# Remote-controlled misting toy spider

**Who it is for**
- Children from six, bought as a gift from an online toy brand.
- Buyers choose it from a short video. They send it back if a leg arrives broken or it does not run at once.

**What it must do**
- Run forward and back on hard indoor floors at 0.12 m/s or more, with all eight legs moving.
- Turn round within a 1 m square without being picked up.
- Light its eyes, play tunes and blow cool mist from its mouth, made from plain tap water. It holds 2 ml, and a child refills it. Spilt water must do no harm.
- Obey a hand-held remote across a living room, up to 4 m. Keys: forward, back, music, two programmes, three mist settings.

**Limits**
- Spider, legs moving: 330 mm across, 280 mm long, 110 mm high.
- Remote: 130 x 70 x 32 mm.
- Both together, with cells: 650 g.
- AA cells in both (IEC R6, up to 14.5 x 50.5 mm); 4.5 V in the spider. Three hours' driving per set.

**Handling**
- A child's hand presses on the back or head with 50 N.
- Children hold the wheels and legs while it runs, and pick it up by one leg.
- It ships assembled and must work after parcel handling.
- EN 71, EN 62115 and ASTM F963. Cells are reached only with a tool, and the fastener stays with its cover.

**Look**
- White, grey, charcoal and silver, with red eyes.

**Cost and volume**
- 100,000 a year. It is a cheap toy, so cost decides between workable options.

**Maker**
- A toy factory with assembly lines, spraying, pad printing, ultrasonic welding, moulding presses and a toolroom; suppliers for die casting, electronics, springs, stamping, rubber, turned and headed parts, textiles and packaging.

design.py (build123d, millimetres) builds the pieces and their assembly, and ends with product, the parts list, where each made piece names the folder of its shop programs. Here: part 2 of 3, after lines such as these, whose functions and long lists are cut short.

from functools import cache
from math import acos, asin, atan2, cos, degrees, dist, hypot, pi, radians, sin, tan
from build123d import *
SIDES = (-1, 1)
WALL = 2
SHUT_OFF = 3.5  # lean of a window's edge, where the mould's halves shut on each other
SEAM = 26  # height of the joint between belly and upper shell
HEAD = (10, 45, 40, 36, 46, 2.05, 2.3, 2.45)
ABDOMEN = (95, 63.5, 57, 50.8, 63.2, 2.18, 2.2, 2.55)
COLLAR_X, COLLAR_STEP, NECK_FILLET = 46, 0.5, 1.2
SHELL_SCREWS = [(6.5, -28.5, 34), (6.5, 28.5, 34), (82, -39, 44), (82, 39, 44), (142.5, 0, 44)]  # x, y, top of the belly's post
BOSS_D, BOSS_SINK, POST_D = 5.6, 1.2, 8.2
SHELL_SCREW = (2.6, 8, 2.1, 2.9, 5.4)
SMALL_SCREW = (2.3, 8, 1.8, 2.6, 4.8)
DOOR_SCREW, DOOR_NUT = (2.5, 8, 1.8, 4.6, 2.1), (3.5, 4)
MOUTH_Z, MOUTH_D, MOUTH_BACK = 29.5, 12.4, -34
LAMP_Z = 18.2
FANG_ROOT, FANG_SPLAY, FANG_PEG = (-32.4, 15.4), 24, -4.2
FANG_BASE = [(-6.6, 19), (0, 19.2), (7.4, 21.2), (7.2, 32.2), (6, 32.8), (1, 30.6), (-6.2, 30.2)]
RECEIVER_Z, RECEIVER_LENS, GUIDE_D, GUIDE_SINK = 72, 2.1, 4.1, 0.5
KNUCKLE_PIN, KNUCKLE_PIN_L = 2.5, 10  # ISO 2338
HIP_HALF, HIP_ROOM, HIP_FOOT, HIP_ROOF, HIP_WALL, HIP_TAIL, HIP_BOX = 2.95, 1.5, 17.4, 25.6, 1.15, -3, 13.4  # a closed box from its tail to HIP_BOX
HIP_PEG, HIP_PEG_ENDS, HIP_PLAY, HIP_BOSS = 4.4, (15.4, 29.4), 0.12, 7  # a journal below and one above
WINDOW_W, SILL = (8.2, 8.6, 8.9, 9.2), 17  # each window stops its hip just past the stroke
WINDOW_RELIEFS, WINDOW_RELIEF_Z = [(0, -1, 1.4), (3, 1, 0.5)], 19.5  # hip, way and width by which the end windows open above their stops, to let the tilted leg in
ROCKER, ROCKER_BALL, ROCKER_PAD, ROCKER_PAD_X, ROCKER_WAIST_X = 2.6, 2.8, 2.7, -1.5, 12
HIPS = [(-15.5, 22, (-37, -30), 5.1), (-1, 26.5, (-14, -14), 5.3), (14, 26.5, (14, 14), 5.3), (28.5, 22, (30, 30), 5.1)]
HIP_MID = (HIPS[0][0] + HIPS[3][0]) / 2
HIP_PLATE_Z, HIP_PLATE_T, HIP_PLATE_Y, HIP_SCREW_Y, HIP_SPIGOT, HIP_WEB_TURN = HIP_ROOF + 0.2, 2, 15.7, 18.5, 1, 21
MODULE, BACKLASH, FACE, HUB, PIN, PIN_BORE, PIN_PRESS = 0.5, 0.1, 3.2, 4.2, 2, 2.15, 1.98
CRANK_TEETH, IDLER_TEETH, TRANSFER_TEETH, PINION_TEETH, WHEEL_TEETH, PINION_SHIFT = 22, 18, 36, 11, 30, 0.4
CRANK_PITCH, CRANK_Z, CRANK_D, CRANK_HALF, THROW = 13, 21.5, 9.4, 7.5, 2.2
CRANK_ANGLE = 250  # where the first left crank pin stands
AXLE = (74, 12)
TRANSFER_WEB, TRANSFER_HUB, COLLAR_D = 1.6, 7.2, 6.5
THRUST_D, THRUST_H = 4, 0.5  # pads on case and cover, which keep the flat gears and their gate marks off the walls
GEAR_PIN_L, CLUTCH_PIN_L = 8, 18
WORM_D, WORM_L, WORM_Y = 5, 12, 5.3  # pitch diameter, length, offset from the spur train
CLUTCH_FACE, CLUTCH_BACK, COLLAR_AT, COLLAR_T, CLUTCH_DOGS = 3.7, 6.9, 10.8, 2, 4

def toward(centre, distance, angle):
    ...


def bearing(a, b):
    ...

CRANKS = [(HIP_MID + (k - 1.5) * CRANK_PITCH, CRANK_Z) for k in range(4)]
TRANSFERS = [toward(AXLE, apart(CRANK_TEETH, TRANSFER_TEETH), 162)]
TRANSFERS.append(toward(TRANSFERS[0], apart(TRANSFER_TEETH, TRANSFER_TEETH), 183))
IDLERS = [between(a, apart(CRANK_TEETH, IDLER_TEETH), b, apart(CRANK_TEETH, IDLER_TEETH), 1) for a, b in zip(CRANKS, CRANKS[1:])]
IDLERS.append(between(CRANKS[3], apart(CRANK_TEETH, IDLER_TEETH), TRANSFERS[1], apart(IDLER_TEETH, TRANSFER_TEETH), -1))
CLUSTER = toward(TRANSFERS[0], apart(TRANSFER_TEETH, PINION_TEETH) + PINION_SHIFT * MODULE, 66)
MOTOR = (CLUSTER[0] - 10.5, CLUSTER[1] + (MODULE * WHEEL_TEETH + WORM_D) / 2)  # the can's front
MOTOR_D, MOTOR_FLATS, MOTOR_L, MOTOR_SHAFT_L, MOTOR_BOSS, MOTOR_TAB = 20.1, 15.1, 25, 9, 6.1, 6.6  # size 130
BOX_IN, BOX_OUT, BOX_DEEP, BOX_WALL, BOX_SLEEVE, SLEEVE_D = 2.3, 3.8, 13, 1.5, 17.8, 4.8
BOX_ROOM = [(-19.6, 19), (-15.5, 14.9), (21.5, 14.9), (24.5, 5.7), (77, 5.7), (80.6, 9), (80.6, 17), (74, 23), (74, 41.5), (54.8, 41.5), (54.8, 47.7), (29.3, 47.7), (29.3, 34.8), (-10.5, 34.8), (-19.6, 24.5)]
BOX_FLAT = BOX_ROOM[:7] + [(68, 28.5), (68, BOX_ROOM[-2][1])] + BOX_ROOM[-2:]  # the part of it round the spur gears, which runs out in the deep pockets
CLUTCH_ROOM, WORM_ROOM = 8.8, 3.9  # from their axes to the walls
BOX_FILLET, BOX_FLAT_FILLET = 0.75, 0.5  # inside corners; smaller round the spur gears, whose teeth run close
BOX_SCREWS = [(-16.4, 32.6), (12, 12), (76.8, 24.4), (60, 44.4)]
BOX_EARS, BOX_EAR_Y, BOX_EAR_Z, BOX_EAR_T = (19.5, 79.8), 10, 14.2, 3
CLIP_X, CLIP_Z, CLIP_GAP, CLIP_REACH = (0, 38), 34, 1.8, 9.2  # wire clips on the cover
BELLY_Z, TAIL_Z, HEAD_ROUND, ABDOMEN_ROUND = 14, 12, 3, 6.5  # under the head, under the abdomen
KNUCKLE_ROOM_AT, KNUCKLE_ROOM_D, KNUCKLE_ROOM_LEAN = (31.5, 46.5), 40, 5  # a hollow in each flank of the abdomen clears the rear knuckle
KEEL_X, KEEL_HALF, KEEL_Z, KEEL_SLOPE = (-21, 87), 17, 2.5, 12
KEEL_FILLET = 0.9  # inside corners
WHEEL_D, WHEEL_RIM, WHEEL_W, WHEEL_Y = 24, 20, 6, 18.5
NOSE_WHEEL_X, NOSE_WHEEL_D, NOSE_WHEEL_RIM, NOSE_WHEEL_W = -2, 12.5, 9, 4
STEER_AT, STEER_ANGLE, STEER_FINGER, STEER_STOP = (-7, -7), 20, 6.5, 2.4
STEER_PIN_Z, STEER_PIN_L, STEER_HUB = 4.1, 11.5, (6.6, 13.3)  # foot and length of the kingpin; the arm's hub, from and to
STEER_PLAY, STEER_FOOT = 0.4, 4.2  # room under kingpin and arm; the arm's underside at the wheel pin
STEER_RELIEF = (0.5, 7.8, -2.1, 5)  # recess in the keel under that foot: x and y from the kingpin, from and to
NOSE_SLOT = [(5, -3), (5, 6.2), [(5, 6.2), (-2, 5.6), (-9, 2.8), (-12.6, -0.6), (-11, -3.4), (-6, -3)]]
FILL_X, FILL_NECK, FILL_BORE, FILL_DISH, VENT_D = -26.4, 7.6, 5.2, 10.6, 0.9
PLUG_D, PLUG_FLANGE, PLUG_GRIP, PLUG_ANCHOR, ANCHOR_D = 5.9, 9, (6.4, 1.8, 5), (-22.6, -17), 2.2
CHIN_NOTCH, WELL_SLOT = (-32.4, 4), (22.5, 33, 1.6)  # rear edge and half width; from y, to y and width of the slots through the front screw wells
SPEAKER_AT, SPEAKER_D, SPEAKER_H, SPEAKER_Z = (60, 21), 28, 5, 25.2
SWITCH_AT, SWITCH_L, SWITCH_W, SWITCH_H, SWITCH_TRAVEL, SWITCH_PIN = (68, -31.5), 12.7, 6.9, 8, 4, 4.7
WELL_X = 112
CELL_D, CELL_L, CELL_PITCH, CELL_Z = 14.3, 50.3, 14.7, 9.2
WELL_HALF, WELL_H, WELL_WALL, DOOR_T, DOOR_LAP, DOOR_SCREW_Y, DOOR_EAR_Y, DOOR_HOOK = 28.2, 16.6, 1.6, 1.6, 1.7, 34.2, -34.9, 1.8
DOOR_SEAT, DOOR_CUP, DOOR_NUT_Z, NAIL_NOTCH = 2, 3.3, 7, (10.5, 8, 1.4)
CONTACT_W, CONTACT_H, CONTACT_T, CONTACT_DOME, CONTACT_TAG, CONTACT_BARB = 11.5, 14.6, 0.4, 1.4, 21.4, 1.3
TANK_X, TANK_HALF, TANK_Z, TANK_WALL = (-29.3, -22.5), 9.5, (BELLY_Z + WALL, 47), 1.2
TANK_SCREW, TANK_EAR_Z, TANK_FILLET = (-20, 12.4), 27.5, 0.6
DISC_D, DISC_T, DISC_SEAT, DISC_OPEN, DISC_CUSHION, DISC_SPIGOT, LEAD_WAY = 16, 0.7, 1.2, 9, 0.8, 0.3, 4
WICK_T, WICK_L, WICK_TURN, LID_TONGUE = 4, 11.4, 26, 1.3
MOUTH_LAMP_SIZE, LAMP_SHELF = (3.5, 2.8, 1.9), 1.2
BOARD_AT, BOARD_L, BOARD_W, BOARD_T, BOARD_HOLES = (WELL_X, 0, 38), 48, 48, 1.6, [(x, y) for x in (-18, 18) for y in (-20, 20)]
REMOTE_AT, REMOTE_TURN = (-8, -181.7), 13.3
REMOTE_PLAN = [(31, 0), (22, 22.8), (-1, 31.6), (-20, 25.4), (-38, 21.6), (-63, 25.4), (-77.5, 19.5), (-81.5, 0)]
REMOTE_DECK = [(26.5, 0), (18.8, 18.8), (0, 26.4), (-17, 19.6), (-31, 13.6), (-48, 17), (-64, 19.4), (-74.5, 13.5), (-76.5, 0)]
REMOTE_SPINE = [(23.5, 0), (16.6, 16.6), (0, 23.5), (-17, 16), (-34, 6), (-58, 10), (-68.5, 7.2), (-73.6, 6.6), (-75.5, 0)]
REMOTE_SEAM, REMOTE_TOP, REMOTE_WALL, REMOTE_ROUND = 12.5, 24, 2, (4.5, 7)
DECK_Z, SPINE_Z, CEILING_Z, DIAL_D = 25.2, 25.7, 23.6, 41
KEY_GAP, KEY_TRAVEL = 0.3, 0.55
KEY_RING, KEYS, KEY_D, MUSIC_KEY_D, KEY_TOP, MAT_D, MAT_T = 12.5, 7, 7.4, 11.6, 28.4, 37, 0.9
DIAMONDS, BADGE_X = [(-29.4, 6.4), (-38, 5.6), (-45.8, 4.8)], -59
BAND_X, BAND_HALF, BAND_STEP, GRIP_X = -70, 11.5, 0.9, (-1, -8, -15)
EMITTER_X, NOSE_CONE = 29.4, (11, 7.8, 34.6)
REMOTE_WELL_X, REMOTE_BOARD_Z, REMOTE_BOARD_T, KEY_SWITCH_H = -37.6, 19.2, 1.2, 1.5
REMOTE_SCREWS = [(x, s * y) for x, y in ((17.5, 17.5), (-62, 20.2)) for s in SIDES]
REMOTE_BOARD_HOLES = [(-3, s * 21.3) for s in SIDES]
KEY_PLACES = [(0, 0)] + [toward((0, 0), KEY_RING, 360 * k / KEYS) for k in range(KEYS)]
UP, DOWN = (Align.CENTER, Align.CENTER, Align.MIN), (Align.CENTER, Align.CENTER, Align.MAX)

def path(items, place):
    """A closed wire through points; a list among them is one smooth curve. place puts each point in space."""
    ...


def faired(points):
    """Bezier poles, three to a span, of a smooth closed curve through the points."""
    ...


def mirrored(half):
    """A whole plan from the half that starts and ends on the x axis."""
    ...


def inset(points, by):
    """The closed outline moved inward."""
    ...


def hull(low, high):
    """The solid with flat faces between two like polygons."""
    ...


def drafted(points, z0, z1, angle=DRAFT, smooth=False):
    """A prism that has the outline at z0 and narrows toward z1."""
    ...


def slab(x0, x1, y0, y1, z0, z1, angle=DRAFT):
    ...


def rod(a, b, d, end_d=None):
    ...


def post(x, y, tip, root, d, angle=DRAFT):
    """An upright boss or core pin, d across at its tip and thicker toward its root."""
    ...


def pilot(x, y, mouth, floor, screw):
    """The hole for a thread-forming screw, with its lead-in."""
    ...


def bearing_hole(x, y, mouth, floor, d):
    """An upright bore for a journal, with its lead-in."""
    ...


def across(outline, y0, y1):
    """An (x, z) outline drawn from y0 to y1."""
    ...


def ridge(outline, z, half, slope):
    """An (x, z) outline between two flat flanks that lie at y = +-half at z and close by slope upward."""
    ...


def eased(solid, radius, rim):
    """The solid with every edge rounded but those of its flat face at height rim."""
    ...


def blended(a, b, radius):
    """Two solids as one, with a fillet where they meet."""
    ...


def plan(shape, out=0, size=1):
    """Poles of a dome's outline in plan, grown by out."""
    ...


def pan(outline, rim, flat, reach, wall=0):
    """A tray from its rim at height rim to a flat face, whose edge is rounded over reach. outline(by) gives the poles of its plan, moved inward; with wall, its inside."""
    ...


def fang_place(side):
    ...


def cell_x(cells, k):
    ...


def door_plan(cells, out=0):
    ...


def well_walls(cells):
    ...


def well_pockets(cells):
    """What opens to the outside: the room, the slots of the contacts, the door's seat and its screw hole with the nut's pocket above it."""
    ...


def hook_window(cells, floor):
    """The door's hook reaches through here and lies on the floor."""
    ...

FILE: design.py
def door(cells, floor):
    half = cells * 4 - 1.6
    with BuildPart() as part:
        add(drafted(door_plan(cells), 0, DOOR_T, 1))
        add(slab(-half, half, DOOR_EAR_Y + 0.05, DOOR_EAR_Y + 1.3, DOOR_T - 0.2, floor + 1.3, 0))
        add(slab(-half, half, DOOR_EAR_Y - DOOR_HOOK, DOOR_EAR_Y + 1.3, floor + 0.1, floor + 1.3, 0))  # hook
        add(rod((0, DOOR_SCREW_Y, 1), (0, DOOR_SCREW_Y, DOOR_CUP), 6.7))
        with Locations(Location((0, DOOR_SCREW_Y), (180, 0, 0))):
            CounterBoreHole(DOOR_SCREW[4] / 2, SMALL_SCREW[4] / 2, DOOR_SEAT)  # narrower than the thread, which is turned through it once and then can't drop out
        x, wide, deep = NAIL_NOTCH
        for side in SIDES:  # notches for a fingernail, each under a lip
            for low, reach in ((0, deep), (DOOR_T - 0.7, deep + 0.7)):
                add(slab(side * x - wide / 2, side * x + wide / 2, WELL_HALF + DOOR_LAP - reach, WELL_HALF + DOOR_LAP + 0.1, low, DOOR_T, 0), mode=Mode.SUBTRACT)
    return part.part


def make_battery_door():
    return door(3, WALL)


def make_remote_door():
    return door(2, REMOTE_WALL)


WELL = Pos(WELL_X, 0, TAIL_Z)
KEEL_FLOOR = KEEL_Z + 1.6
HIP_SCREWS = [(HIP_MID + a * CRANK_PITCH, side * HIP_SCREW_Y) for side in SIDES for a in SIDES]
EAR_SCREWS = [(x, side * BOX_EAR_Y) for x in BOX_EARS for side in SIDES]
STEER_STOPS = [toward(STEER_AT, hypot(STEER_FINGER, STEER_STOP), 180 + turn - way * degrees(atan2(STEER_STOP, STEER_FINGER))) for turn, way in ((0, 1), (STEER_ANGLE, -1))]
GRILLE = [(SPEAKER_AT[0] - 1.6 - 3.6 * i, SPEAKER_AT[1] - 1 + 3.6 * j) for i in range(3) for j in range(4) if i + j < 5]


def hip_place(k, side, sweep=0):
    x, y, angles, _ = HIPS[k]
    return Pos(x, side * y) * Rot(0, 0, side * (90 - angles[side > 0] - sweep))


@cache
def belly_body(wall=0):
    """The pan under head and abdomen with its keel; with wall, its inside."""
    head = pan(lambda by: plan(HEAD, -by - 0.1), SEAM, BELLY_Z, HEAD_ROUND, wall)
    abdomen = pan(lambda by: plan(ABDOMEN, -by - 0.1), SEAM, TAIL_Z, ABDOMEN_ROUND, wall)
    abdomen -= [post(KNUCKLE_ROOM_AT[0], side * KNUCKLE_ROOM_AT[1], SEAM + 1, TAIL_Z - 1, KNUCKLE_ROOM_D + 2 * wall, KNUCKLE_ROOM_LEAN) for side in SIDES]
    x0, x1, half = KEEL_X[0] + wall * 0.9, KEEL_X[1] - wall * 0.9, KEEL_HALF - wall * 0.9 + 0.5
    keel = drafted([(x0, 3 - half), (x0 + 3, -half), (x1 - 3, -half), (x1, 3 - half), (x1, half - 3), (x1 - 3, half), (x0 + 3, half), (x0, half - 3)], BELLY_Z + 2.4, KEEL_Z + (KEEL_FLOOR - KEEL_Z) * wall / WALL, KEEL_SLOPE)
    keel = eased(keel, KEEL_FILLET + (KEEL_FLOOR - KEEL_Z) * (1 - wall / WALL), BELLY_Z + 2.4)
    return head + abdomen + keel if wall else blended((head + abdomen).solid(), keel, KEEL_FILLET)


def belly_notches():
    """Cut from above: windows of the hips and fangs, the gap behind the nose, and the way for the axle."""
    notches = [hip_place(k, side) * slab(-1, 16, -WINDOW_W[k] / 2, WINDOW_W[k] / 2, SEAM + 1, SILL, 0.6) for k in range(4) for side in SIDES]
    notches += [hip_place(k, side) * slab(0, 16, *sorted((0, way * side * (WINDOW_W[k] / 2 + wide))), SEAM + 1, WINDOW_RELIEF_Z, 0.6) for k, way, wide in WINDOW_RELIEFS for side in SIDES]
    notches += [fang_place(side) * slab(-7.2, 4, -3.8, 3.8, SEAM + 1, FANG_BASE[0][1], 1) for side in SIDES]
    notches.append(slab(AXLE[0] - SLEEVE_D / 2 - 0.6, AXLE[0] + SLEEVE_D / 2 + 0.6, -WHEEL_Y, WHEEL_Y, BELLY_Z + 3, AXLE[1] - SLEEVE_D / 2 - 0.5, 1))
    return notches + [slab(-38, -30, -9.5, 9.5, SEAM + 1, 20, 1), slab(-38, -30, -CHIN_NOTCH[1] - 0.2, CHIN_NOTCH[1] + 0.2, 21, BELLY_Z + WALL - 0.1, 1)]


def belly_slots():
    """Through the floor: wheels, axle collar, speaker grille, switch lever, the notch behind the chin, filler and the plug's anchor."""
    slots = [slab(AXLE[0] - 12.8, AXLE[0] + 12.8, *sorted((side * (WHEEL_Y - 0.9), side * (WHEEL_Y + WHEEL_W + 0.9))), TAIL_Z + 3, TAIL_Z - 0.5, 0) for side in SIDES]
    slots.append(Solid.extrude(Face(path(NOSE_SLOT, lambda p: (*p, KEEL_Z - 0.5))), (0, 0, KEEL_FLOOR - KEEL_Z + 0.5)))
    slots += [rod((x, y, TAIL_Z - 0.5), (x, y, TAIL_Z + 4.5), 2) for x, y in GRILLE]
    slots.append(slab(SWITCH_AT[0] - 4.5, SWITCH_AT[0] + 4.5, SWITCH_AT[1] - 2, SWITCH_AT[1] + 2, TAIL_Z + WALL, TAIL_Z - 0.5, 0))
    slots.append(slab(AXLE[0] - 3.8, AXLE[0] + 3.8, WHEEL_Y + WHEEL_W, AXLE_ENDS[1] + 0.9, TAIL_Z + 3, TAIL_Z - 0.5, 0))
    slots.append(slab(-38, CHIN_NOTCH[0], -CHIN_NOTCH[1], CHIN_NOTCH[1], BELLY_Z + WALL, BELLY_Z - 0.5, 0))
    return slots + [rod((x, y, BELLY_Z - 0.5), (x, y, BELLY_Z + WALL), d) for (x, y), d in (((FILL_X, 0), FILL_NECK + 0.1), (PLUG_ANCHOR, ANCHOR_D + 0.1))]


def screw_well(x, y, top, outside, screw, out=0):
    """The deep hole from below in which a shell screw sits."""
    return post(x, y, top - BOSS_SINK - 1.6 + out, outside, screw[4] + 2 * out, 0.5)


def well_slots(out=0):
    """Grooves in the underside that run out through the two front screw wells."""
    inner, outer, wide = WELL_SLOT
    return [slab(x - wide / 2 - out, x + wide / 2 + out, *sorted((side * (inner - out), side * outer)), BELLY_Z - 0.5, BELLY_Z + 1 + out) for side, (x, *_) in zip(SIDES, SHELL_SCREWS)]


def make_belly():
    floor, low = BELLY_Z + WALL, TAIL_Z + WALL
    with BuildPart() as belly:
        add(belly_body())
        add(belly_body(WALL), mode=Mode.SUBTRACT)
        add(belly_notches(), mode=Mode.SUBTRACT)
        add(WELL * well_walls(3))
        add([post(x, y, z, (floor if x < COLLAR_X else low) - 0.3, POST_D, 0.5) for x, y, z in SHELL_SCREWS])
        screwed = [(x, y, HIP_PLATE_Z + HIP_SPIGOT, floor - 0.5) for x, y in HIP_SCREWS] + [(x, y, BOX_EAR_Z, KEEL_FLOOR - 0.5) for x, y in EAR_SCREWS]
        screwed += [(TANK_SCREW[0], side * TANK_SCREW[1], TANK_EAR_Z, floor - 0.5) for side in SIDES]
        screwed += [(BOARD_AT[0] + x, y, BOARD_AT[2], TAIL_Z + WELL_H + 1) for x, y in BOARD_HOLES]
        add([post(x, y, top, foot, 4.6) for x, y, top, foot in screwed])
        add([post(TANK_SCREW[0], side * TANK_SCREW[1], floor + 0.5, KEEL_Z, 5.2) & belly_body(WALL / 2) for side in SIDES])
        for x, y in HIP_SCREWS:  # a web from each hip post to the rim takes the legs' leverage
            outward = bearing((0, 0), (tan(radians(HIP_WEB_TURN)) * (x - HIP_MID) / CRANK_PITCH, y / HIP_SCREW_Y))
            add(Pos(x, y) * Rot(0, 0, outward) * slab(1.5, 18, -0.7, 0.7, floor - 0.5, HIP_ROOF) & belly_body(WALL / 2))
        add([pilot(x, y, top, foot + 0.8, SMALL_SCREW) for x, y, top, foot in screwed], mode=Mode.SUBTRACT)
        hips = [(x, side * y) for x, y, *_ in HIPS for side in SIDES]  # sockets of the hips' lower journals
        add([post(x, y, HIP_FOOT - 0.05, floor - 0.5, HIP_BOSS) for x, y in hips])
        add([bearing_hole(x, y, HIP_FOOT - 0.05, HIP_PEG_ENDS[0] - 0.2, HIP_PEG + HIP_PLAY) for x, y in hips], mode=Mode.SUBTRACT)
        for place in map(fang_place, SIDES):
            add(place * post(FANG_PEG, 0, FANG_BASE[0][1], floor - 0.6, 4) & belly_body(WALL / 2))
            add(place * post(FANG_PEG, 0, 27.5, FANG_BASE[0][1], 2.3, 0.5))
        add(Pos(*STEER_AT) * slab(*STEER_RELIEF, KEEL_FLOOR + 0.1, STEER_FOOT - STEER_PLAY), mode=Mode.SUBTRACT)
        add([post(*STEER_AT, STEER_HUB[0] - STEER_PLAY, KEEL_FLOOR - 0.5, 4.6)] + [post(x, y, STEER_HUB[0] + 2.4, KEEL_FLOOR - 0.5, STEER_STOP - 0.02, 0.5) for x, y in STEER_STOPS])
        add(bearing_hole(*STEER_AT, STEER_HUB[0] - STEER_PLAY, STEER_PIN_Z - STEER_PLAY, PIN + 0.1), mode=Mode.SUBTRACT)  # the kingpin's lower bearing
        for angle, foot in ((180, low), (60, low), (300, KEEL_FLOOR)):  # three ledges carry the speaker
            ledge = slab(11.6, 15.9, -1, 1, foot - 0.6, SPEAKER_Z + 2, 0.5) - slab(10, SPEAKER_D / 2 + 0.1, -2, 2, SPEAKER_Z, 30, 0)
            add(Pos(*SPEAKER_AT) * Rot(0, 0, angle) * ledge)
        x, y, long, wide = *SWITCH_AT, SWITCH_L / 2 + 0.05, SWITCH_W / 2 + 0.05
        add(slab(x - long - 1.4, x + long + 1.4, y - wide - 1.4, y + wide + 1.4, low - 0.4, low + 5))
        add(slab(x - long, x + long, y - wide, y + wide, low, low + 6, -0.5), mode=Mode.SUBTRACT)
        add(belly_slots() + well_slots(), mode=Mode.SUBTRACT)
        add([WELL * pocket for pocket in well_pockets(3)] + [WELL * hook_window(3, WALL)], mode=Mode.SUBTRACT)
        for x, y, z in SHELL_SCREWS:
            add([screw_well(x, y, z, TAIL_Z - 1, SHELL_SCREW), rod((x, y, z - 4), (x, y, z), SHELL_SCREW[3]), rod((x, y, z - BOSS_SINK), (x, y, z), BOSS_D + 0.2, BOSS_D + 0.6)], mode=Mode.SUBTRACT)
        add(rod((FILL_X, 0, BELLY_Z - 1), (FILL_X, 0, BELLY_Z + 0.5), FILL_DISH), mode=Mode.SUBTRACT)  # ring round the filler
    return belly.part


def make_hip_plate():
    """Holds the four upper hip journals of one side, and is located by the tips of its two posts."""
    hips, screws = [(x - HIP_MID, y) for x, y, *_ in HIPS], [(a * CRANK_PITCH, HIP_SCREW_Y) for a in SIDES]
    with BuildPart() as plate:
        with BuildSketch():
            half = [(9.5, HIP_PLATE_Y - 1), (16.5, HIP_PLATE_Y - 1), (22, HIP_PLATE_Y), (25.8, 19.5), (25.8, 24), (23.5, 26.3), (9, 30.4), (5.2, 30.4), (4.8, 25.4), (2.6, 23.4)]
            Polygon(*half, *[(-x, y) for x, y in half[::-1]], align=None)
        extrude(amount=HIP_PLATE_T)
        top = HIP_PEG_ENDS[1] - HIP_PLATE_Z
        add([post(x, y, top, 0, HIP_BOSS - 0.3) for x, y in hips] + [post(x, y, HIP_PLATE_T + HIP_SPIGOT, 0, HIP_BOSS - 0.3) for x, y in screws])
        add([bearing_hole(x, y, 0, top, HIP_PEG + HIP_PLAY - 0.04) for x, y in hips] + [bearing_hole(x, y, 0, HIP_SPIGOT, 4.7) for x, y in screws], mode=Mode.SUBTRACT)
        with Locations(*screws):
            Hole(SMALL_SCREW[3] / 2, 5)
    return plate.part


# Gear train: each piece is built about its own axis z, which points to the spider's left

def teeth(count, shift=0, backlash=BACKLASH):
    """Involute outline, 20 degrees, with the middle of a tooth on +x."""
    pitch = MODULE * count / 2
    base, tip, root = pitch * cos(radians(20)), pitch + MODULE * (1 + 0.7 * shift), pitch - MODULE * (1.25 - shift)
    involute = lambda a: tan(a) - a
    half = lambda r: degrees((MODULE * (pi / 2 + 2 * shift * tan(radians(20))) - backlash / 2) / (2 * pitch) + involute(radians(20)) - involute(acos(min(base / r, 1))))
    low, edges = max(base, root), []
    for k in range(count):
        at = lambda r, way, step=0: toward((0, 0), r, 360 * (k + step) / count + way * half(r))
        for way in SIDES:
            edges.append(Edge.make_three_point_arc(at(low, way), at((low + tip) / 2, way), at(tip, way)))
            if low > root:
                edges.append(Edge.make_line(at(root, way), at(low, way)))
        edges += [Edge.make_three_point_arc(at(tip, -1), at(tip, 0), at(tip, 1)), Edge.make_three_point_arc(at(root, 1), at(root, 0, 0.5), at(root, -1, 1))]
    return Face(Wire(edges))


def spur(count, bore, web=0):
    with BuildPart() as gear:
        extrude(teeth(count), FACE / 2, dir=(0, 0, 1), both=True)
        if web:
            with Locations((0, 0, FACE / 2), (0, 0, -FACE / 2)):
                Cylinder(MODULE * count / 2 - 2.2, FACE - web, mode=Mode.SUBTRACT)
            Cylinder(TRANSFER_HUB / 2, FACE)
        Hole(bore / 2)
        chamfer([edge for edge in gear.edges().filter_by(GeomType.CIRCLE) if abs(edge.radius - bore / 2) < 1e-4 and edge.is_closed], 0.2)
    return gear.part


def make_idler():
    return spur(IDLER_TEETH, PIN_BORE)


def make_transfer_gear():
    return spur(TRANSFER_TEETH, PIN_BORE, TRANSFER_WEB)


def make_axle_gear():
    return spur(CRANK_TEETH, PIN_PRESS)


def crank_slot(side, out=0):
    """Cores out the journal opposite its hole, and is too narrow for a ball."""
    x = -side * (THROW - 0.3)
    outline = [(x + u, v) for u, v in ((1, -2.3), (1, 2.3), (0, 2.6), (-1, 1.9), (-1, -1.9), (0, -2.6))]
    return drafted(inset([(x + side * (u - x), v) for u, v in outline], -out), side * CRANK_HALF, side * (1.2 - out), 0.6)


def make_crank():
    """A gear between two journals; the holes in its ends, half a turn apart, row a left and a right leg."""
    with BuildPart() as crank:
        extrude(teeth(CRANK_TEETH), HUB / 2, dir=(0, 0, 1), both=True)
        add([rod((0, 0, side * HUB / 2), (0, 0, side * CRANK_HALF), CRANK_D, CRANK_D - 0.14) for side in SIDES])
        add([bearing_hole(side * THROW, 0, side * CRANK_HALF, 0, ROCKER_BALL + 0.06) for side in SIDES], mode=Mode.SUBTRACT)
        add([crank_slot(side) for side in SIDES], mode=Mode.SUBTRACT)
    return crank.part


def clutch_dogs(out=0):
    """V-shaped ribs on the pinion's flange. If the wheels are held or pushed they slip out of the worm wheel at 14 mN m: twice the running torque, half the motor's stall."""
    section = [(-0.8 - out, CLUTCH_FACE - 0.01), (0.8 + out, CLUTCH_FACE - 0.01), (0.2 + out, CLUTCH_FACE + 0.6 + out), (-0.2 - out, CLUTCH_FACE + 0.6 + out)]
    return [Rot(0, 0, 360 * k / CLUTCH_DOGS) * across(section, 1.8 - 2 * out, 3.7 + 2 * out) for k in range(CLUTCH_DOGS)]


def make_pinion():
    with BuildPart() as pinion:
        extrude(Pos(0, 0, -HUB / 2) * teeth(PINION_TEETH, PINION_SHIFT), HUB + 0.2, dir=(0, 0, 1))
        add(rod((0, 0, HUB / 2 + 0.2), (0, 0, CLUTCH_FACE), 8))
        add(clutch_dogs())
        Hole(PIN_PRESS / 2)
    return pinion.part


def make_worm_wheel():
    with BuildPart() as wheel:
        extrude(Pos(0, 0, CLUTCH_FACE) * teeth(WHEEL_TEETH), CLUTCH_BACK - CLUTCH_FACE, dir=(0, 0, 1))
        add(clutch_dogs(0.03), mode=Mode.SUBTRACT)
        Hole(PIN_BORE / 2)
    return wheel.part


def make_clutch_pin():
    return dowel(CLUTCH_PIN_L)  # knurled for pinion and collar


def make_clutch_collar():
    with BuildPart() as collar:
        add(rod((0, 0, 0), (0, 0, COLLAR_T), COLLAR_D))
        add(rod((0, 0, 0), (0, 0, -1.5), 4.2, 4))
        Hole(PIN_PRESS / 2)
    return collar.part


CLUTCH_SPRING = (0.4, 5.5, 3, 7)  # wire, outside, active coils, free length: 2 N as fitted, 2.4 N over the dogs


def make_clutch_spring():
    with BuildPart() as spring:
        with BuildSketch():
            Circle(CLUTCH_SPRING[1] / 2)
            Circle(CLUTCH_SPRING[1] / 2 - CLUTCH_SPRING[0], mode=Mode.SUBTRACT)
        extrude(amount=COLLAR_AT - CLUTCH_BACK)
    return spring.part


def make_worm():
    """Single start, right-handed; on +x the middle of a groove lies at z = 0."""
    lead, pitch = pi * MODULE, WORM_D / 2
    flank = lambda r: lead / 4 + 0.09 + (r - pitch) * tan(radians(20))
    root, tip = pitch - 1.25 * MODULE, pitch + MODULE
    section = Face(path([(root, -flank(root)), (tip + 0.1, -flank(tip + 0.1)), (tip + 0.1, flank(tip + 0.1)), (root, flank(root))], lambda p: (p[0], 0, p[1])))
    groove = Solid.sweep(section, Edge.make_helix(lead, lead, pitch), is_frenet=True)
    with BuildPart() as worm:
        Cylinder(tip, WORM_L, rotation=(0, 0, 47), align=UP)
        for k in range(-1, round(WORM_L / lead) + 1):
            add(Pos(0, 0, k * lead) * groove, mode=Mode.SUBTRACT)
        add(rod((0, 0, 0), (0, 0, WORM_L), PIN - 0.03), mode=Mode.SUBTRACT)
    return worm.part


BOX_PINS = IDLERS + TRANSFERS

def box_pockets(out=0):
    """The gearbox's inside before it is rounded: flat round the spur gears, deep round the motor, and round worm and clutch."""
    (x, z), (u, v), r = MOTOR, CLUSTER, CLUTCH_ROOM + out
    flat = drafted(inset(BOX_FLAT, -out), -BOX_IN, BOX_IN + out * (BOX_OUT - BOX_IN) / BOX_WALL, 0.6)
    motor = slab(x - MOTOR_L - 0.2 - out, x + 0.2 + out, z - MOTOR_D / 2 - 0.2 - out, z + MOTOR_D / 2 + 0.2 + out, -BOX_IN, BOX_DEEP + out, 0.6)
    arch = Wire([Edge.make_three_point_arc((u - r, v), (u, v - r), (u + r, v)), *Wire.make_polygon([(u + r, v), (u + r, z + WORM_ROOM + out), (u - r, z + WORM_ROOM + out), (u - r, v)], close=False).edges()])
    return [flat, motor, Solid.extrude_taper(Pos(0, 0, -BOX_IN) * Face(arch), (0, 0, BOX_IN + BOX_DEEP + out), 0.6)]


def box_room():
    return [eased(pocket, radius, -BOX_IN) for pocket, radius in zip(box_pockets(), (BOX_FLAT_FILLET, BOX_FILLET, BOX_FILLET))]


def box_body():
    flat, motor, clutch = box_pockets(BOX_WALL)
    return blended(eased(flat, BOX_FLAT_FILLET + BOX_WALL, -BOX_IN), eased((motor + clutch).solid(), BOX_FILLET + BOX_WALL, -BOX_IN), BOX_FILLET)


def motor_slots():
    """The motor's shaft and its terminals slide in here."""
    x, z = MOTOR
    return [slab(x - 1, x + 3, z - MOTOR_BOSS / 2 - 0.2, z + MOTOR_BOSS / 2 + 0.2, -BOX_IN, WORM_Y + MOTOR_BOSS / 2 + 0.1, 0.6),
            slab(x - MOTOR_L - 4, x - MOTOR_L + 1, z - MOTOR_TAB - 1.4, z + MOTOR_TAB + 1.4, -BOX_IN, WORM_Y + MOTOR_BOSS / 2 + 0.3, SHUT_OFF)]


def sleeve_relief(way, out=0):
    """The axle bears only at the sleeve's end."""
    return post(*AXLE, way * (BOX_SLEEVE - 3), way * (BOX_IN - THRUST_H - 0.1), PIN_BORE + 0.25 + out)


def pin_bosses(way):
    return [post(x, y, way * (GEAR_PIN_L / 2 + 1.2), way * BOX_IN, 4.4) for x, y in BOX_PINS]


def thrust_pads(way):
    return [post(x, y, way * (BOX_IN - THRUST_H), way * (BOX_IN + 0.2), THRUST_D, 10) for x, y in BOX_PINS + [AXLE]]


def pin_seats(way, out=0):
    """Blind holes; each gear pin is shut in between case and cover."""
    return [rod((x, y, way * (BOX_IN - THRUST_H)), (x, y, way * (GEAR_PIN_L / 2 + 0.1 + out)), PIN + 0.04 + 2 * out) for x, y in BOX_PINS]


def box_ears(way):
    """Slotted feet, which reach out along z; the rear one also braces the axle's sleeve, and runs down to the rim."""
    ears, reach = [], (way * (BOX_IN + 0.3), way * (BOX_EAR_Y + 2.6))
    for x, front in zip(BOX_EARS, (BOX_EARS[0] - 3.2, AXLE[0] - 1)):
        ear = slab(front, x + 3.2, BOX_EAR_Z - 0.05, BOX_EAR_Z + BOX_EAR_T + 0.05, *reach, 0.5)
        ears.append(ear - slab(x - 1.3, x + 1.3, BOX_EAR_Z - 1, BOX_EAR_Z + BOX_EAR_T + 1, way * (BOX_EAR_Y + 3), way * (BOX_EAR_Y - 1.3), 0.5))
    ears.append(slab(BOX_EARS[1], BOX_EARS[1] + 3.2, BOX_EAR_Z - 0.05, BOX_EAR_Z + BOX_EAR_T + 0.05, reach[0], -BOX_IN, -0.5))
    return ears + [slab(AXLE[0] - 1, AXLE[0] + 1, AXLE[1] + 1.6, BOX_EAR_Z + 1, *reach, 0.5)]


def timing_marks(way):
    """Pips at which the cranks' holes point when they are put in."""
    spots = [toward(centre, CRANK_D / 2 + 1.2, CRANK_ANGLE + 180 * (k + (way < 0))) for k, centre in enumerate(CRANKS)]
    return [post(x, y, way * (BOX_OUT + 0.4), way * (BOX_OUT - 0.2), 1.2) for x, y in spots]


KINGPIN = Plane((STEER_AT[0], 0, -STEER_AT[1]), z_dir=(0, 1, 0))  # the kingpin's axis in the gear case


def make_gear_case():
    with BuildPart() as case:
        add(box_body())
        add([post(x, y, 5, -BOX_IN, 4.8) for x, y in BOX_SCREWS] + [post(*AXLE, BOX_SLEEVE, BOX_IN, SLEEVE_D)] + box_ears(1))
        add(pin_bosses(1) + timing_marks(1))
        add(slab(STEER_AT[0] - 2.8, STEER_AT[0] + 2.8, STEER_HUB[1] + 0.3, STEER_HUB[1] + 3.7, BOX_IN - 0.5, 2.8 - STEER_AT[1], 0.5))  # the kingpin's upper bearing; the pin's end carries the head's weight
        add(KINGPIN * bearing_hole(0, 0, STEER_HUB[1] + 0.3, STEER_PIN_Z + STEER_PIN_L, PIN + 0.1), mode=Mode.SUBTRACT)
        add(box_room() + motor_slots(), mode=Mode.SUBTRACT)
        add(thrust_pads(1))
        add(pin_seats(1) + [sleeve_relief(1)], mode=Mode.SUBTRACT)
        add([pilot(x, y, -BOX_IN, 5.1, SMALL_SCREW) for x, y in BOX_SCREWS], mode=Mode.SUBTRACT)
        for centres, d in ((CRANKS, CRANK_D + 0.2), ([CLUSTER, AXLE], PIN_BORE)):
            with Locations(*centres):
                Hole(d / 2, 20)
    return case.part


def make_gear_cover():
    with BuildPart() as cover:
        add(drafted(inset(BOX_ROOM, -BOX_WALL), -BOX_IN, -BOX_OUT, 1))
        add([rod((x, y, -BOX_IN), (x, y, -BOX_OUT), 5, 4.9) for x, y in BOX_SCREWS] + [post(*AXLE, -BOX_SLEEVE, -BOX_IN, SLEEVE_D)] + box_ears(-1))
        add(pin_bosses(-1) + thrust_pads(-1) + timing_marks(-1))
        for x in CLIP_X:  # two fingers with a barb each hold the face's wires clear of the cranks
            for side in SIDES:
                finger = [(0, -BOX_OUT + 0.2), (0.05, 1.4 - CLIP_REACH), (-0.15, 1 - CLIP_REACH), (0.2, -CLIP_REACH), (1.05, -CLIP_REACH), (1.15, -BOX_OUT + 0.2)]
                section = Face(path(finger, lambda p: (x - 1.5, CLIP_Z + side * (CLIP_GAP / 2 + p[0]), p[1])))
                add(Solid.extrude(section, (3, 0, 0)) & slab(x - 1.5, x + 1.5, CLIP_Z - 3, CLIP_Z + 3, -BOX_IN, -CLIP_REACH))
        add(pin_seats(-1) + [sleeve_relief(-1)], mode=Mode.SUBTRACT)
        for centres, d in ((CRANKS, CRANK_D + 0.2), ([CLUSTER, AXLE], PIN_BORE), (BOX_SCREWS, SMALL_SCREW[3])):
            with Locations(*centres):
                Hole(d / 2, 20)
    return cover.part


# Wheels

AXLE_COLLAR_Y = WHEEL_Y + WHEEL_W + 1.7
AXLE_ENDS = 0.3 - WHEEL_Y - WHEEL_W, AXLE_COLLAR_Y + COLLAR_T - 0.2  # y


def make_axle():
    with BuildPart() as axle:  # knurled for the left wheel, the gear and the collar that keeps the idle wheel on
        add(rod((0, 0, AXLE_ENDS[0]), (0, 0, AXLE_ENDS[1]), PIN))
        chamfer(axle.edges().filter_by(GeomType.CIRCLE), 0.3)
    return axle.part


def rear_wheel(hole, nose):
    with BuildPart() as wheel:
        with BuildSketch(Plane.XZ):
            r, bore = WHEEL_RIM / 2, hole / 2
            Polygon((bore + 0.3, -nose), (2.2, -nose), (2.25, 2.2), (r - 1.35, 2.2), (r - 1.3, 0), (r + 1, 0), (r + 1, 1), (r + 0.03, 1), (r - 0.03, WHEEL_W), (r - 1.3, WHEEL_W), (r - 1.35, 3.7), (2.25, 3.7), (2.2, WHEEL_W), (bore, WHEEL_W), (bore, 0.3 - nose), align=None)
        revolve(axis=Axis.Z)
    return wheel.part


def make_wheel():
    return rear_wheel(PIN_PRESS, 0)


def make_idle_wheel():
    return rear_wheel(PIN_BORE, 0.5)  # runs free on the axle, so that no tyre scrubs in a curve


def tyre(outside, rim, width):
    with BuildPart() as ring:
        with BuildSketch():
            Circle(outside / 2)
            Circle(rim / 2 - 0.25, mode=Mode.SUBTRACT)  # stretched onto the rim
        extrude(amount=width)
        fillet(ring.edges().filter_by(GeomType.CIRCLE).sort_by(SortBy.RADIUS)[-2:], 0.8)
    return ring.part


def make_tyre():
    return tyre(WHEEL_D, WHEEL_RIM, WHEEL_W - 1)


def make_front_tyre():
    return tyre(NOSE_WHEEL_D, NOSE_WHEEL_RIM, NOSE_WHEEL_W - 0.6)


def make_front_wheel():
    with BuildPart() as wheel:
        Cylinder(NOSE_WHEEL_RIM / 2, NOSE_WHEEL_W)
        chamfer(wheel.edges().filter_by(GeomType.CIRCLE), 0.3)
        Hole(PIN_BORE / 2 + 0.02)
    return wheel.part


WHEEL_PIN = (9.5, 4, 0.9)  # shank length, head diameter, head height


def make_wheel_pin():
    with BuildPart() as pin:
        Cylinder(PIN / 2, WHEEL_PIN[0], align=DOWN)
        chamfer(pin.edges().sort_by(Axis.Z)[0], 0.3)
        Cylinder(WHEEL_PIN[1] / 2, WHEEL_PIN[2], align=UP)
        chamfer(pin.edges().sort_by(Axis.Z)[-1], 0.3)
    return pin.part


def make_steering_arm():
    """Carries the front wheel behind and beside its kingpin. Going forward, the wheel's drag and the left wheel's off-centre push hold it on its straight stop;
    in reverse both swing it to the other, with 0.9 N mm for each newton on the wheel against 0.4 of friction."""
    trail, (low, high) = NOSE_WHEEL_X - STEER_AT[0], STEER_HUB
    foot, top = STEER_FOOT, NOSE_WHEEL_D / 2 + 2.1
    with BuildPart() as arm:
        add(post(0, 0, high, low, 5.6, 0.5))
        for end in (foot, top):  # holds the wheel pin
            add(slab(trail - 2.1, trail + 2.1, -1.5, -STEER_AT[1] - NOSE_WHEEL_W / 2 - 0.2, low, end))
        add(ridge([(1, low), (trail + 1.9, low), (trail + 1.85, top - 0.1), (2.4, high - 0.6), (1, high - 0.6)], low, 1.45, 0.01))  # gusset
        add(slab(-STEER_FINGER - 1.3, -1, -STEER_STOP / 2, STEER_STOP / 2, low, low + 2.6, 0))
        add([rod((0, 0, low), (0, 0, high), PIN_PRESS), rod((0, 0, high), (0, 0, high - 0.3), PIN + 0.6, PIN_PRESS)], mode=Mode.SUBTRACT)
        add(rod((trail, -1, NOSE_WHEEL_D / 2), (trail, 6, NOSE_WHEEL_D / 2), PIN_PRESS), mode=Mode.SUBTRACT)
    return arm.part


def make_kingpin():
    return dowel(STEER_PIN_L)  # knurled for the steering arm


# Mist unit: each piece is built about the mouth's axis z, which points forward from the tank's rear rim; y is up

TANK_DEPTH = TANK_X[1] - TANK_X[0]
TANK_LOW, TANK_HIGH = TANK_Z[0] - MOUTH_Z, TANK_Z[1] - MOUTH_Z
DISC_AT = TANK_DEPTH + DISC_SEAT
FILL_AT = TANK_X[1] - FILL_X
DISC_FRONT = DISC_AT + DISC_T
WICK = [(0, -WICK_L), (WICK_T, -WICK_L), (WICK_T, -2.2), (DISC_AT + 0.3, -2.2), (DISC_AT + 0.3, 2.2), (0, 2.2)]


def tank_plan(by=0):
    half = [(TANK_HALF - 2, TANK_LOW), (TANK_HALF, TANK_LOW + 2), (TANK_HALF, TANK_HIGH - 3), (TANK_HALF - 3, TANK_HIGH)]
    return inset(half + [(-x, y) for x, y in half[::-1]], by)


def filler(end):
    """The filler's bore, wide enough for air to pass beside the syringe's nozzle, and the vent: a groove past the plug, which opens outside the toy."""
    inner, side = TANK_LOW + TANK_WALL + 0.3, FILL_BORE / 2
    return [rod((0, end, FILL_AT), (0, inner, FILL_AT), FILL_BORE), rod((-side, end, FILL_AT), (-side, inner, FILL_AT), VENT_D)]


def make_tank():
    mouth, lamp, (wide, high, _) = TANK_LOW - WALL, LAMP_Z - MOUTH_Z, MOUTH_LAMP_SIZE
    with BuildPart() as tank:
        add(drafted(tank_plan(), 0, TANK_DEPTH))
        add(rod((0, 0, TANK_DEPTH), (0, 0, DISC_FRONT + DISC_CUSHION + DISC_SPIGOT), DISC_D + 2.5))
        add(rod((0, TANK_LOW + 0.5, FILL_AT), (0, mouth, FILL_AT), FILL_NECK))
        add(slab(-3, 3, TANK_LOW + 0.1, -8.6, TANK_DEPTH - 0.2, TANK_DEPTH + LAMP_SHELF + 0.7))  # shelf of the mouth lamp
        add(slab(-wide / 2 - 0.05, wide / 2 + 0.05, TANK_LOW, lamp + high / 2 + 0.05, TANK_DEPTH + LAMP_SHELF, TANK_DEPTH + LAMP_SHELF + 0.7, 0), mode=Mode.SUBTRACT)
        add(eased(drafted(tank_plan(TANK_WALL), 0, TANK_DEPTH - TANK_WALL), TANK_FILLET, 0), mode=Mode.SUBTRACT)
        add(rod((0, 0, TANK_DEPTH), (0, 0, DISC_AT + 2), DISC_D + 0.3) - rod((0, 0, TANK_DEPTH), (0, 0, DISC_AT - 0.1), 11.9), mode=Mode.SUBTRACT)  # groove of the O-ring
        add(rod((0, 0, 1), (0, 0, DISC_AT), DISC_OPEN), mode=Mode.SUBTRACT)
        add(slab(-LEAD_WAY / 2, LEAD_WAY / 2, 7.5, 10, DISC_FRONT - 0.1, DISC_AT + 2, 0), mode=Mode.SUBTRACT)  # way for the disc's leads
        add(filler(mouth) + [rod((0, mouth, FILL_AT), (0, mouth + 0.3, FILL_AT), FILL_BORE + 0.6, FILL_BORE), rod((0, mouth, FILL_AT), (-FILL_NECK, mouth, FILL_AT), VENT_D)], mode=Mode.SUBTRACT)
    return tank.part


def make_tank_lid():
    with BuildPart() as lid:
        add(drafted(tank_plan(), 0, -TANK_WALL))
        add(drafted(tank_plan(TANK_WALL + 0.05), 0, LID_TONGUE) - drafted(tank_plan(TANK_WALL + 1.1), 0, LID_TONGUE, 0))  # tongue; with the rim it makes a stepped seam for solvent cement
        ribs = [slab(side * (WICK_T / 2 + 0.6) - 0.55, side * (WICK_T / 2 + 0.6) + 0.55, -6.5, 3.35, 0, 2.5, 0) for side in SIDES] + [slab(-WICK_T / 2 - 0.5, WICK_T / 2 + 0.5, 2.25, 3.35, 0, 2.5, 0)]
        add([Rot(0, 0, WICK_TURN) * rib for rib in ribs])  # they hold the wick aslant, clear of the filler
        low, at = TANK_EAR_Z - MOUTH_Z, TANK_X[1] - TANK_SCREW[0]
        for side in SIDES:
            x = side * TANK_SCREW[1]
            ear = slab(*sorted((side * (TANK_HALF - 1), x + side * 2.8)), low - 0.04, low + 1.54, 0, at - 2.6, 0.5)
            add(ear - slab(x - 1.3, x + 1.3, low - 1, low + 3, at - 3, at + 1.3, 0.5))
    return lid.part


def make_disc_cushion():
    with BuildPart() as cushion:  # squeezed 20% on the disc's rim, over the O-ring; the leads pass through its gap
        with BuildSketch():
            Circle(DISC_D / 2 + 0.05)
            Circle(DISC_D / 2 - 1.9, mode=Mode.SUBTRACT)
            Rectangle(LEAD_WAY, DISC_D, align=(Align.CENTER, Align.MIN), mode=Mode.SUBTRACT)
        extrude(amount=DISC_CUSHION / 0.8)
    return cushion.part


def make_disc_retainer():
    with BuildPart() as retainer:  # its spigot presses the cushion, so that the disc lies between rubber on both faces
        Cylinder(DISC_D / 2 + 0.1, DISC_SPIGOT, align=UP)
        with Locations((0, 0, DISC_SPIGOT)):
            Cylinder(DISC_D / 2 + 1.25, TANK_WALL - 0.1, align=UP)
        chamfer(retainer.edges().sort_by(Axis.Z)[-1], 0.15)
        Hole(DISC_OPEN / 2 + 0.5)
        for reach, high in ((DISC_D / 2 - 0.8, 2), (DISC_D, DISC_SPIGOT)):  # room for the solder joints, and for the leads
            add(slab(-LEAD_WAY / 2, LEAD_WAY / 2, 0, reach, 0, high, 0), mode=Mode.SUBTRACT)
    return retainer.part


def make_mist_disc():
    with BuildPart() as disc:  # perforated steel foil under a piezo ring
        Cylinder(DISC_D / 2, DISC_T, align=UP)
        with Locations((0, 0, DISC_T)):
            Hole(4, DISC_T - 0.2)
    return disc.part


def make_wick():
    with BuildPart() as wick:  # lifts the water from the tank's floor to the middle of the disc; x points forward
        with BuildSketch():
            Polygon(*WICK, align=None)
        extrude(amount=WICK_T)
    return wick.part


def make_fill_plug():
    """It stays on the belly by a strap with a bead."""
    anchor, (long, thick, high) = (PLUG_ANCHOR[0] - FILL_X, PLUG_ANCHOR[1]), PLUG_GRIP
    with BuildPart() as plug:
        with BuildSketch():
            Circle(PLUG_FLANGE / 2)
            SlotCenterPoint((anchor[0] / 2, anchor[1] / 2), anchor, 2.6)
            with Locations(anchor):
                Circle(2.4)
        extrude(amount=-1)
        with BuildSketch():
            SlotOverall(long, thick)  # fin to pinch it by
        extrude(amount=-high)
        stub = rod((0, 0, 0), (0, 0, 3), PLUG_D)  # squeezed 12% in the neck
        add(stub.chamfer(0.6, None, [stub.edges().sort_by(Axis.Z)[-1]]))
        add(Pos(*anchor) * turned((0, 0), (ANCHOR_D / 2, 0), (ANCHOR_D / 2, WALL + 0.05), (1.6, WALL + 0.05), (1.6, WALL + 0.4), (0.7, WALL + 1.6), (0, WALL + 1.6)))
    return plug.part


# Remote control

REMOTE = Pos(*REMOTE_AT) * Rot(0, 0, REMOTE_TURN)
REMOTE_WELL = Pos(REMOTE_WELL_X, 0) * Rot(0, 0, 90)


@cache
def remote_body(way, wall=0):
    """The top (1) or bottom (-1) shell's form; with wall, its inside."""
    return pan(lambda by: faired(inset(mirrored(REMOTE_PLAN), by)), REMOTE_SEAM, REMOTE_TOP if way > 0 else 0, REMOTE_ROUND[way > 0], wall)


def remote_shell(way):
    """What both shells have: tail band, nose cone and grip grooves."""
    half = slab(-90, 50, -40, 40, REMOTE_SEAM, REMOTE_SEAM + way * 20, 0)
    with BuildPart() as shell:
        add(remote_body(way))
        grooves = [slab(x - 0.5, x + 0.5, side * 30 - 7.5, side * 30 + 7.5, REMOTE_SEAM, REMOTE_SEAM + way * 14, -1) for x in GRIP_X for side in SIDES]
        add([groove - remote_body(way, 0.45) for groove in grooves], mode=Mode.SUBTRACT)
        add(remote_body(way, -BAND_STEP) & slab(-90, BAND_X, -BAND_HALF, BAND_HALF, REMOTE_SEAM, DECK_Z if way > 0 else 0.2, 1))
        add(rod((EMITTER_X + 0.3, 0, REMOTE_SEAM), (NOSE_CONE[2], 0, REMOTE_SEAM), *NOSE_CONE[:2]) & half)
    return shell.part


def emitter_seat():
    return rod((EMITTER_X - 2, 0, REMOTE_SEAM), (EMITTER_X + 1.1, 0, REMOTE_SEAM), 6) + rod((EMITTER_X + 1, 0, REMOTE_SEAM), (NOSE_CONE[2], 0, REMOTE_SEAM), 5.1)


def remote_openings():
    """Key holes, and the diamonds through which the lamp shines."""
    holes = [rod((x, y, CEILING_Z - 1), (x, y, KEY_TOP), (KEY_D if x or y else MUSIC_KEY_D) + 0.5) for x, y in KEY_PLACES]
    return holes + [drafted([(x + long / 2, 0), (x, long / 3), (x - long / 2, 0), (x, -long / 3)], SPINE_Z + 0.2, REMOTE_TOP - 2, 2) for x, long in DIAMONDS]


def remote_ceiling(out=0):
    return drafted(inset(mirrored(REMOTE_DECK), 2.4 - out), REMOTE_TOP - 3, CEILING_Z + out, 10, smooth=True)


def make_remote_top():
    with BuildPart() as top:
        add(remote_shell(1))
        add(drafted(inset(mirrored(REMOTE_DECK), -0.9), REMOTE_TOP - 2.4, DECK_Z, 22, smooth=True))
        add(drafted(mirrored(REMOTE_SPINE), DECK_Z - 0.2, SPINE_Z, 40, smooth=True))
        add(rod((0, 0, SPINE_Z + 0.1), (0, 0, SPINE_Z - 0.45), DIAL_D + 0.8, DIAL_D), mode=Mode.SUBTRACT)
        add(rod((BADGE_X, 0, SPINE_Z), (BADGE_X, 0, SPINE_Z + 0.5), 14, 13) - rod((BADGE_X, 0, SPINE_Z + 0.5), (BADGE_X, 0, SPINE_Z), 11.4, 10.6))
        add([rod((BADGE_X, 0, SPINE_Z), (BADGE_X, 0, SPINE_Z + 0.5), 8.6, 6.5), slab(BADGE_X - 6.1, BADGE_X, -2.3, 2.3, SPINE_Z, SPINE_Z + 0.4, 20)])
        add([remote_body(1, REMOTE_WALL), remote_ceiling()], mode=Mode.SUBTRACT)
        within = remote_body(1, 0.8) + remote_ceiling(0.3) + remote_body(-1)
        add([post(x, y, REMOTE_SEAM - BOSS_SINK, REMOTE_TOP, 4.6) & within for x, y in REMOTE_SCREWS])
        add([pilot(x, y, REMOTE_SEAM - BOSS_SINK, REMOTE_TOP - 5, SMALL_SCREW) for x, y in REMOTE_SCREWS], mode=Mode.SUBTRACT)
        add(remote_openings() + [emitter_seat()], mode=Mode.SUBTRACT)
    return top.part


def make_remote_bottom():
    with BuildPart() as bottom:
        add(remote_shell(-1))
        add(remote_body(-1, REMOTE_WALL), mode=Mode.SUBTRACT)
        add(REMOTE_WELL * well_walls(2))
        add([post(x, y, REMOTE_SEAM - 0.1, 1, 7, 0.5) & remote_body(-1, 0.8) for x, y in REMOTE_SCREWS])
        add([slab(x - 3, x + 3, *sorted((y, y * 0.78)), 1, REMOTE_SEAM - 0.1) for x, y in REMOTE_SCREWS[2:]])  # webs to the well
        add([post(x, y, REMOTE_BOARD_Z, 1, 4.6, 0.5) for x, y in REMOTE_BOARD_HOLES] + [post(KEY_RING, 0, REMOTE_BOARD_Z, 1, 2.6)])
        add(slab(-13, -11.6, -9, 9, WELL_H + 1, REMOTE_BOARD_Z))  # under the rear keys
        add([pilot(x, y, REMOTE_BOARD_Z, 2, SMALL_SCREW) for x, y in REMOTE_BOARD_HOLES], mode=Mode.SUBTRACT)
        add([REMOTE_WELL * pocket for pocket in well_pockets(2)] + [REMOTE_WELL * hook_window(2, REMOTE_WALL), emitter_seat()], mode=Mode.SUBTRACT)
        add(slab(EMITTER_X - 1.5, EMITTER_X - 0.05, -2, 2, 5, REMOTE_SEAM - 0.6) & remote_body(-1, 0.8))  # behind the emitter's flange
        for x, y in REMOTE_SCREWS:
            add([screw_well(x, y, REMOTE_SEAM, -1, SMALL_SCREW), rod((x, y, 8), (x, y, REMOTE_SEAM), SMALL_SCREW[3]), rod((x, y, REMOTE_SEAM - BOSS_SINK), (x, y, REMOTE_SEAM), 4.8, 5)], mode=Mode.SUBTRACT)
    return bottom.part


def make_key_mat():
    board = REMOTE_BOARD_Z + REMOTE_BOARD_T
    with BuildPart() as mat:
        add(rod((0, 0, board), (0, 0, CEILING_Z), MAT_D) - rod((0, 0, board), (0, 0, CEILING_Z - MAT_T), MAT_D - 2.4))  # sheet on its rim
        for x, y in KEY_PLACES:
            d = KEY_D if x or y else MUSIC_KEY_D
            key = rod((x, y, CEILING_Z), (x, y, KEY_TOP), d, d - 0.4)
            add(key.fillet(1.3, key.edges().sort_by(Axis.Z)[-1:]))
            add(rod((x, y, CEILING_Z - MAT_T), (x, y, board + KEY_SWITCH_H + KEY_GAP), 3))  # presses the switch
    return mat.part


# Boards

def make_main_board():
    with BuildPart() as board:
        with BuildSketch():
            RectangleRounded(BOARD_L, BOARD_W, 2)
            with Locations(*BOARD_HOLES):
                Circle(1.35, mode=Mode.SUBTRACT)
        extrude(amount=BOARD_T)
    return board.part


REMOTE_BOARD = [(23, 0), (23, 6.5), (9, 19), (2, 25), (-8, 25), (-20, 15.5), (-36, 15), (-36, 0)]


def make_remote_board():
    with BuildPart() as board:
        with BuildSketch():
            Polygon(*[p for p in mirrored(REMOTE_BOARD) if p[1]], align=None)
            with Locations(*REMOTE_BOARD_HOLES):
                Circle(1.35, mode=Mode.SUBTRACT)
        extrude(amount=REMOTE_BOARD_T)
    return board.part


# Bought parts

def turned(*profile):
    """A body of revolution about z from its (radius, z) corners."""
    with BuildPart() as part:
        with BuildSketch(Plane.XZ):
            Polygon(*profile, align=None)
        revolve(axis=Axis.Z)
    return part.part


def tapping_screw(d, length, head_d, head_h):
    with BuildPart() as screw:
        add(turned((0, -length), (0.25, -length), (d / 2, 0.8 * d - length), (d / 2, 0), (head_d / 2, 0), (head_d / 2, 0.58 * head_h), (head_d / 3, head_h), (0, head_h)))
        with Locations((0, 0, head_h)):
            Box(d, d / 5, head_h, mode=Mode.SUBTRACT)
            Box(d / 5, d, head_h, mode=Mode.SUBTRACT)
    return screw.part


def make_shell_screw():
    return tapping_screw(*SHELL_SCREW[:2], 4.9, 2.16)


def make_small_screw():
    return tapping_screw(*SMALL_SCREW[:2], 4.4, 1.9)


def make_door_screw():
    d, length, waist, waist_l, _ = DOOR_SCREW
    with BuildPart() as screw:
        add(turned((0, -length), (d / 2 - 0.3, -length), (d / 2, 0.3 - length), (d / 2, -waist_l), (waist / 2, -waist_l), (waist / 2, 0), (2.2, 0), (2.2, 1.1), (1.5, 1.9), (0, 1.9)))
        with Locations((0, 0, 1.9)):
            Box(d, d / 5, 1.9, mode=Mode.SUBTRACT)
            Box(d / 5, d, 1.9, mode=Mode.SUBTRACT)
    return screw.part


def make_door_nut():
    with BuildPart() as nut:  # melted into its post from inside; its knurl holds it against the push of the screwdriver
        Cylinder(DOOR_NUT[0] / 2, DOOR_NUT[1], align=DOWN)
        Hole(DOOR_SCREW[0] / 2)
    return nut.part


def dowel(length, d=PIN):
    with BuildPart() as pin:
        Cylinder(d / 2, length, align=UP)
        chamfer(pin.edges().filter_by(GeomType.CIRCLE), 0.2)
    return pin.part


def make_gear_pin():
    return dowel(GEAR_PIN_L)


def make_knuckle_pin():
    return dowel(KNUCKLE_PIN_L, KNUCKLE_PIN)


def make_motor():
    with BuildPart() as motor:
        for top, length, less in ((0, MOTOR_L - 5, 0), (5 - MOTOR_L, 5, 1)):  # can and end cap
            with BuildSketch(Plane.XY.offset(top)):
                Circle((MOTOR_D - less) / 2)
                Rectangle(MOTOR_D, MOTOR_FLATS - less, mode=Mode.INTERSECT)
            extrude(amount=-length)
        fillet(motor.faces().sort_by(Axis.Z)[-1].edges(), 0.9)
        Cylinder(MOTOR_BOSS / 2, 1.6, align=UP)
        Cylinder(PIN / 2 + 0.02, 5.2, mode=Mode.SUBTRACT)
        with Locations((0, 0, -MOTOR_L)):
            Cylinder(MOTOR_BOSS / 2, 1.5, align=DOWN)
        with Locations(*[(side * MOTOR_TAB, 0, -MOTOR_L) for side in SIDES]):
            Box(0.4, 2, 3, align=DOWN)
    return motor.part


def make_motor_shaft():
    return turned((0, -2.5), (PIN / 2, -2.5), (PIN / 2, MOTOR_SHAFT_L - 0.2), (PIN / 2 - 0.2, MOTOR_SHAFT_L), (0, MOTOR_SHAFT_L))


SPEAKER_TAGS = [(side * 1.35, -8.9, -4) for side in SIDES]


def make_speaker():
    r = SPEAKER_D / 2
    with BuildPart() as speaker:
        add(turned((0, -0.6), (2.5, -0.9), (4.9, -1.75), (r - 4.8, -0.35), (r - 2, -0.35), (r - 2, 0), (r, 0), (r, -1.1), (r - 2.3, -1.1), (r - 2.6, -3.1), (6.75, -3.1), (6.75, -SPEAKER_H), (0, -SPEAKER_H)))
        with Locations(*SPEAKER_TAGS):
            Box(2, 3, 1, align=UP)
    return speaker.part


def make_switch():
    with BuildPart() as switch:
        Box(SWITCH_L, SWITCH_W, SWITCH_H, align=UP)
        with Locations((0, 0, SWITCH_H)):
            Box(4.2 + SWITCH_TRAVEL, 3.2, 2, mode=Mode.SUBTRACT)
        with GridLocations(SWITCH_PIN, 0, 3, 1):
            Box(1.2, 0.4, 3.2, align=DOWN)
    return switch.part


def make_switch_lever():
    with BuildPart() as lever:
        with Locations((-SWITCH_TRAVEL / 2, 0, SWITCH_H - 0.95)):
            Box(4, 3, 4.95, align=UP)
    return lever.part


def make_cell():
    r = CELL_D / 2
    return turned((0, 0), (r - 0.4, 0), (r, 0.5), (r, CELL_L - 1.7), (r - 0.4, CELL_L - 1.2), (2.55, CELL_L - 1.2), (2.55, CELL_L), (0, CELL_L))


CELL_END = WELL_HALF - CONTACT_T - CONTACT_DOME  # where a cell's button lies
SPRING_REACH = WELL_HALF + CELL_END - CELL_L + 0.3  # pressed against the cell


def contact(poles):
    """A battery plate with a button (+) or a conical spring (-) for each cell; a single one has a solder tag."""
    with BuildPart() as plate:
        with BuildSketch():
            RectangleRounded(CONTACT_W + (len(poles) - 1) * CELL_PITCH, CONTACT_H, 1)
            if len(poles) == 1:
                Rectangle(3, CONTACT_TAG - CELL_Z, align=(Align.CENTER, Align.MIN))
        extrude(amount=CONTACT_T)
        for side in SIDES:  # lanced barbs, 0.2 taller than the slot is wide, bite into its lips
            x = side * (CONTACT_W + (len(poles) - 1) * CELL_PITCH - 0.9) / 2
            add(hull(*([Vector(x + u * 0.35, v * long, z) for u, v in ((-1, -1), (1, -1), (1, 1), (-1, 1))] for long, z in ((1.5, CONTACT_T), (0.2, CONTACT_BARB)))))
        button = turned((0, CONTACT_T), (2.6, CONTACT_T), (2, CONTACT_T + CONTACT_DOME), (0, CONTACT_T + CONTACT_DOME))
        spring = turned((3.4, CONTACT_T), (4, CONTACT_T), (2.4, SPRING_REACH), (1.8, SPRING_REACH))
        add([Pos(cell_x(len(poles), k), 0) * (button if pole == "+" else spring) for k, pole in enumerate(poles)])
    return plate.part


def make_plus_contact():
    return contact("+")


def make_minus_contact():
    return contact("-")


def make_bridge_contact():
    return contact("-+")


LEAD_PITCH = 2.5


def led(d, height, leads):
    with BuildPart() as lamp:
        Cylinder(d / 2, height, align=UP)
        fillet(lamp.edges().sort_by(Axis.Z)[-1], d / 2 - 0.05)
        Cylinder(d / 2 + 0.4, 1, align=UP)
        with GridLocations(LEAD_PITCH, 0, 2, 1):
            Box(0.5, 0.5, leads, align=DOWN)
    return lamp.part


def make_eye_lamp():
    return led(3, 5.16, 4)


def make_mouth_lamp():
    with BuildPart() as lamp:
        Box(*MOUTH_LAMP_SIZE, align=UP)
        with Locations((0, 0, MOUTH_LAMP_SIZE[2])):
            Hole(1.2, 0.1)
    return lamp.part


def make_emitter():
    return led(5, 8.6, 4)


def make_receiver():
    with BuildPart() as receiver:
        Box(7, 6.4, 3, align=DOWN)
        add(turned((0, 0), (2.1, 0), (1.9, 1), (1, 1.9), (0, RECEIVER_LENS)))
        with Locations(*[(3.5, k * LEAD_PITCH, -2.5) for k in (-1, 0, 1)]):
            Box(8, 0.5, 0.4)
    return receiver.part


def make_o_ring():
    with BuildPart() as ring:
        Torus(6.75, 0.75)
    return ring.part
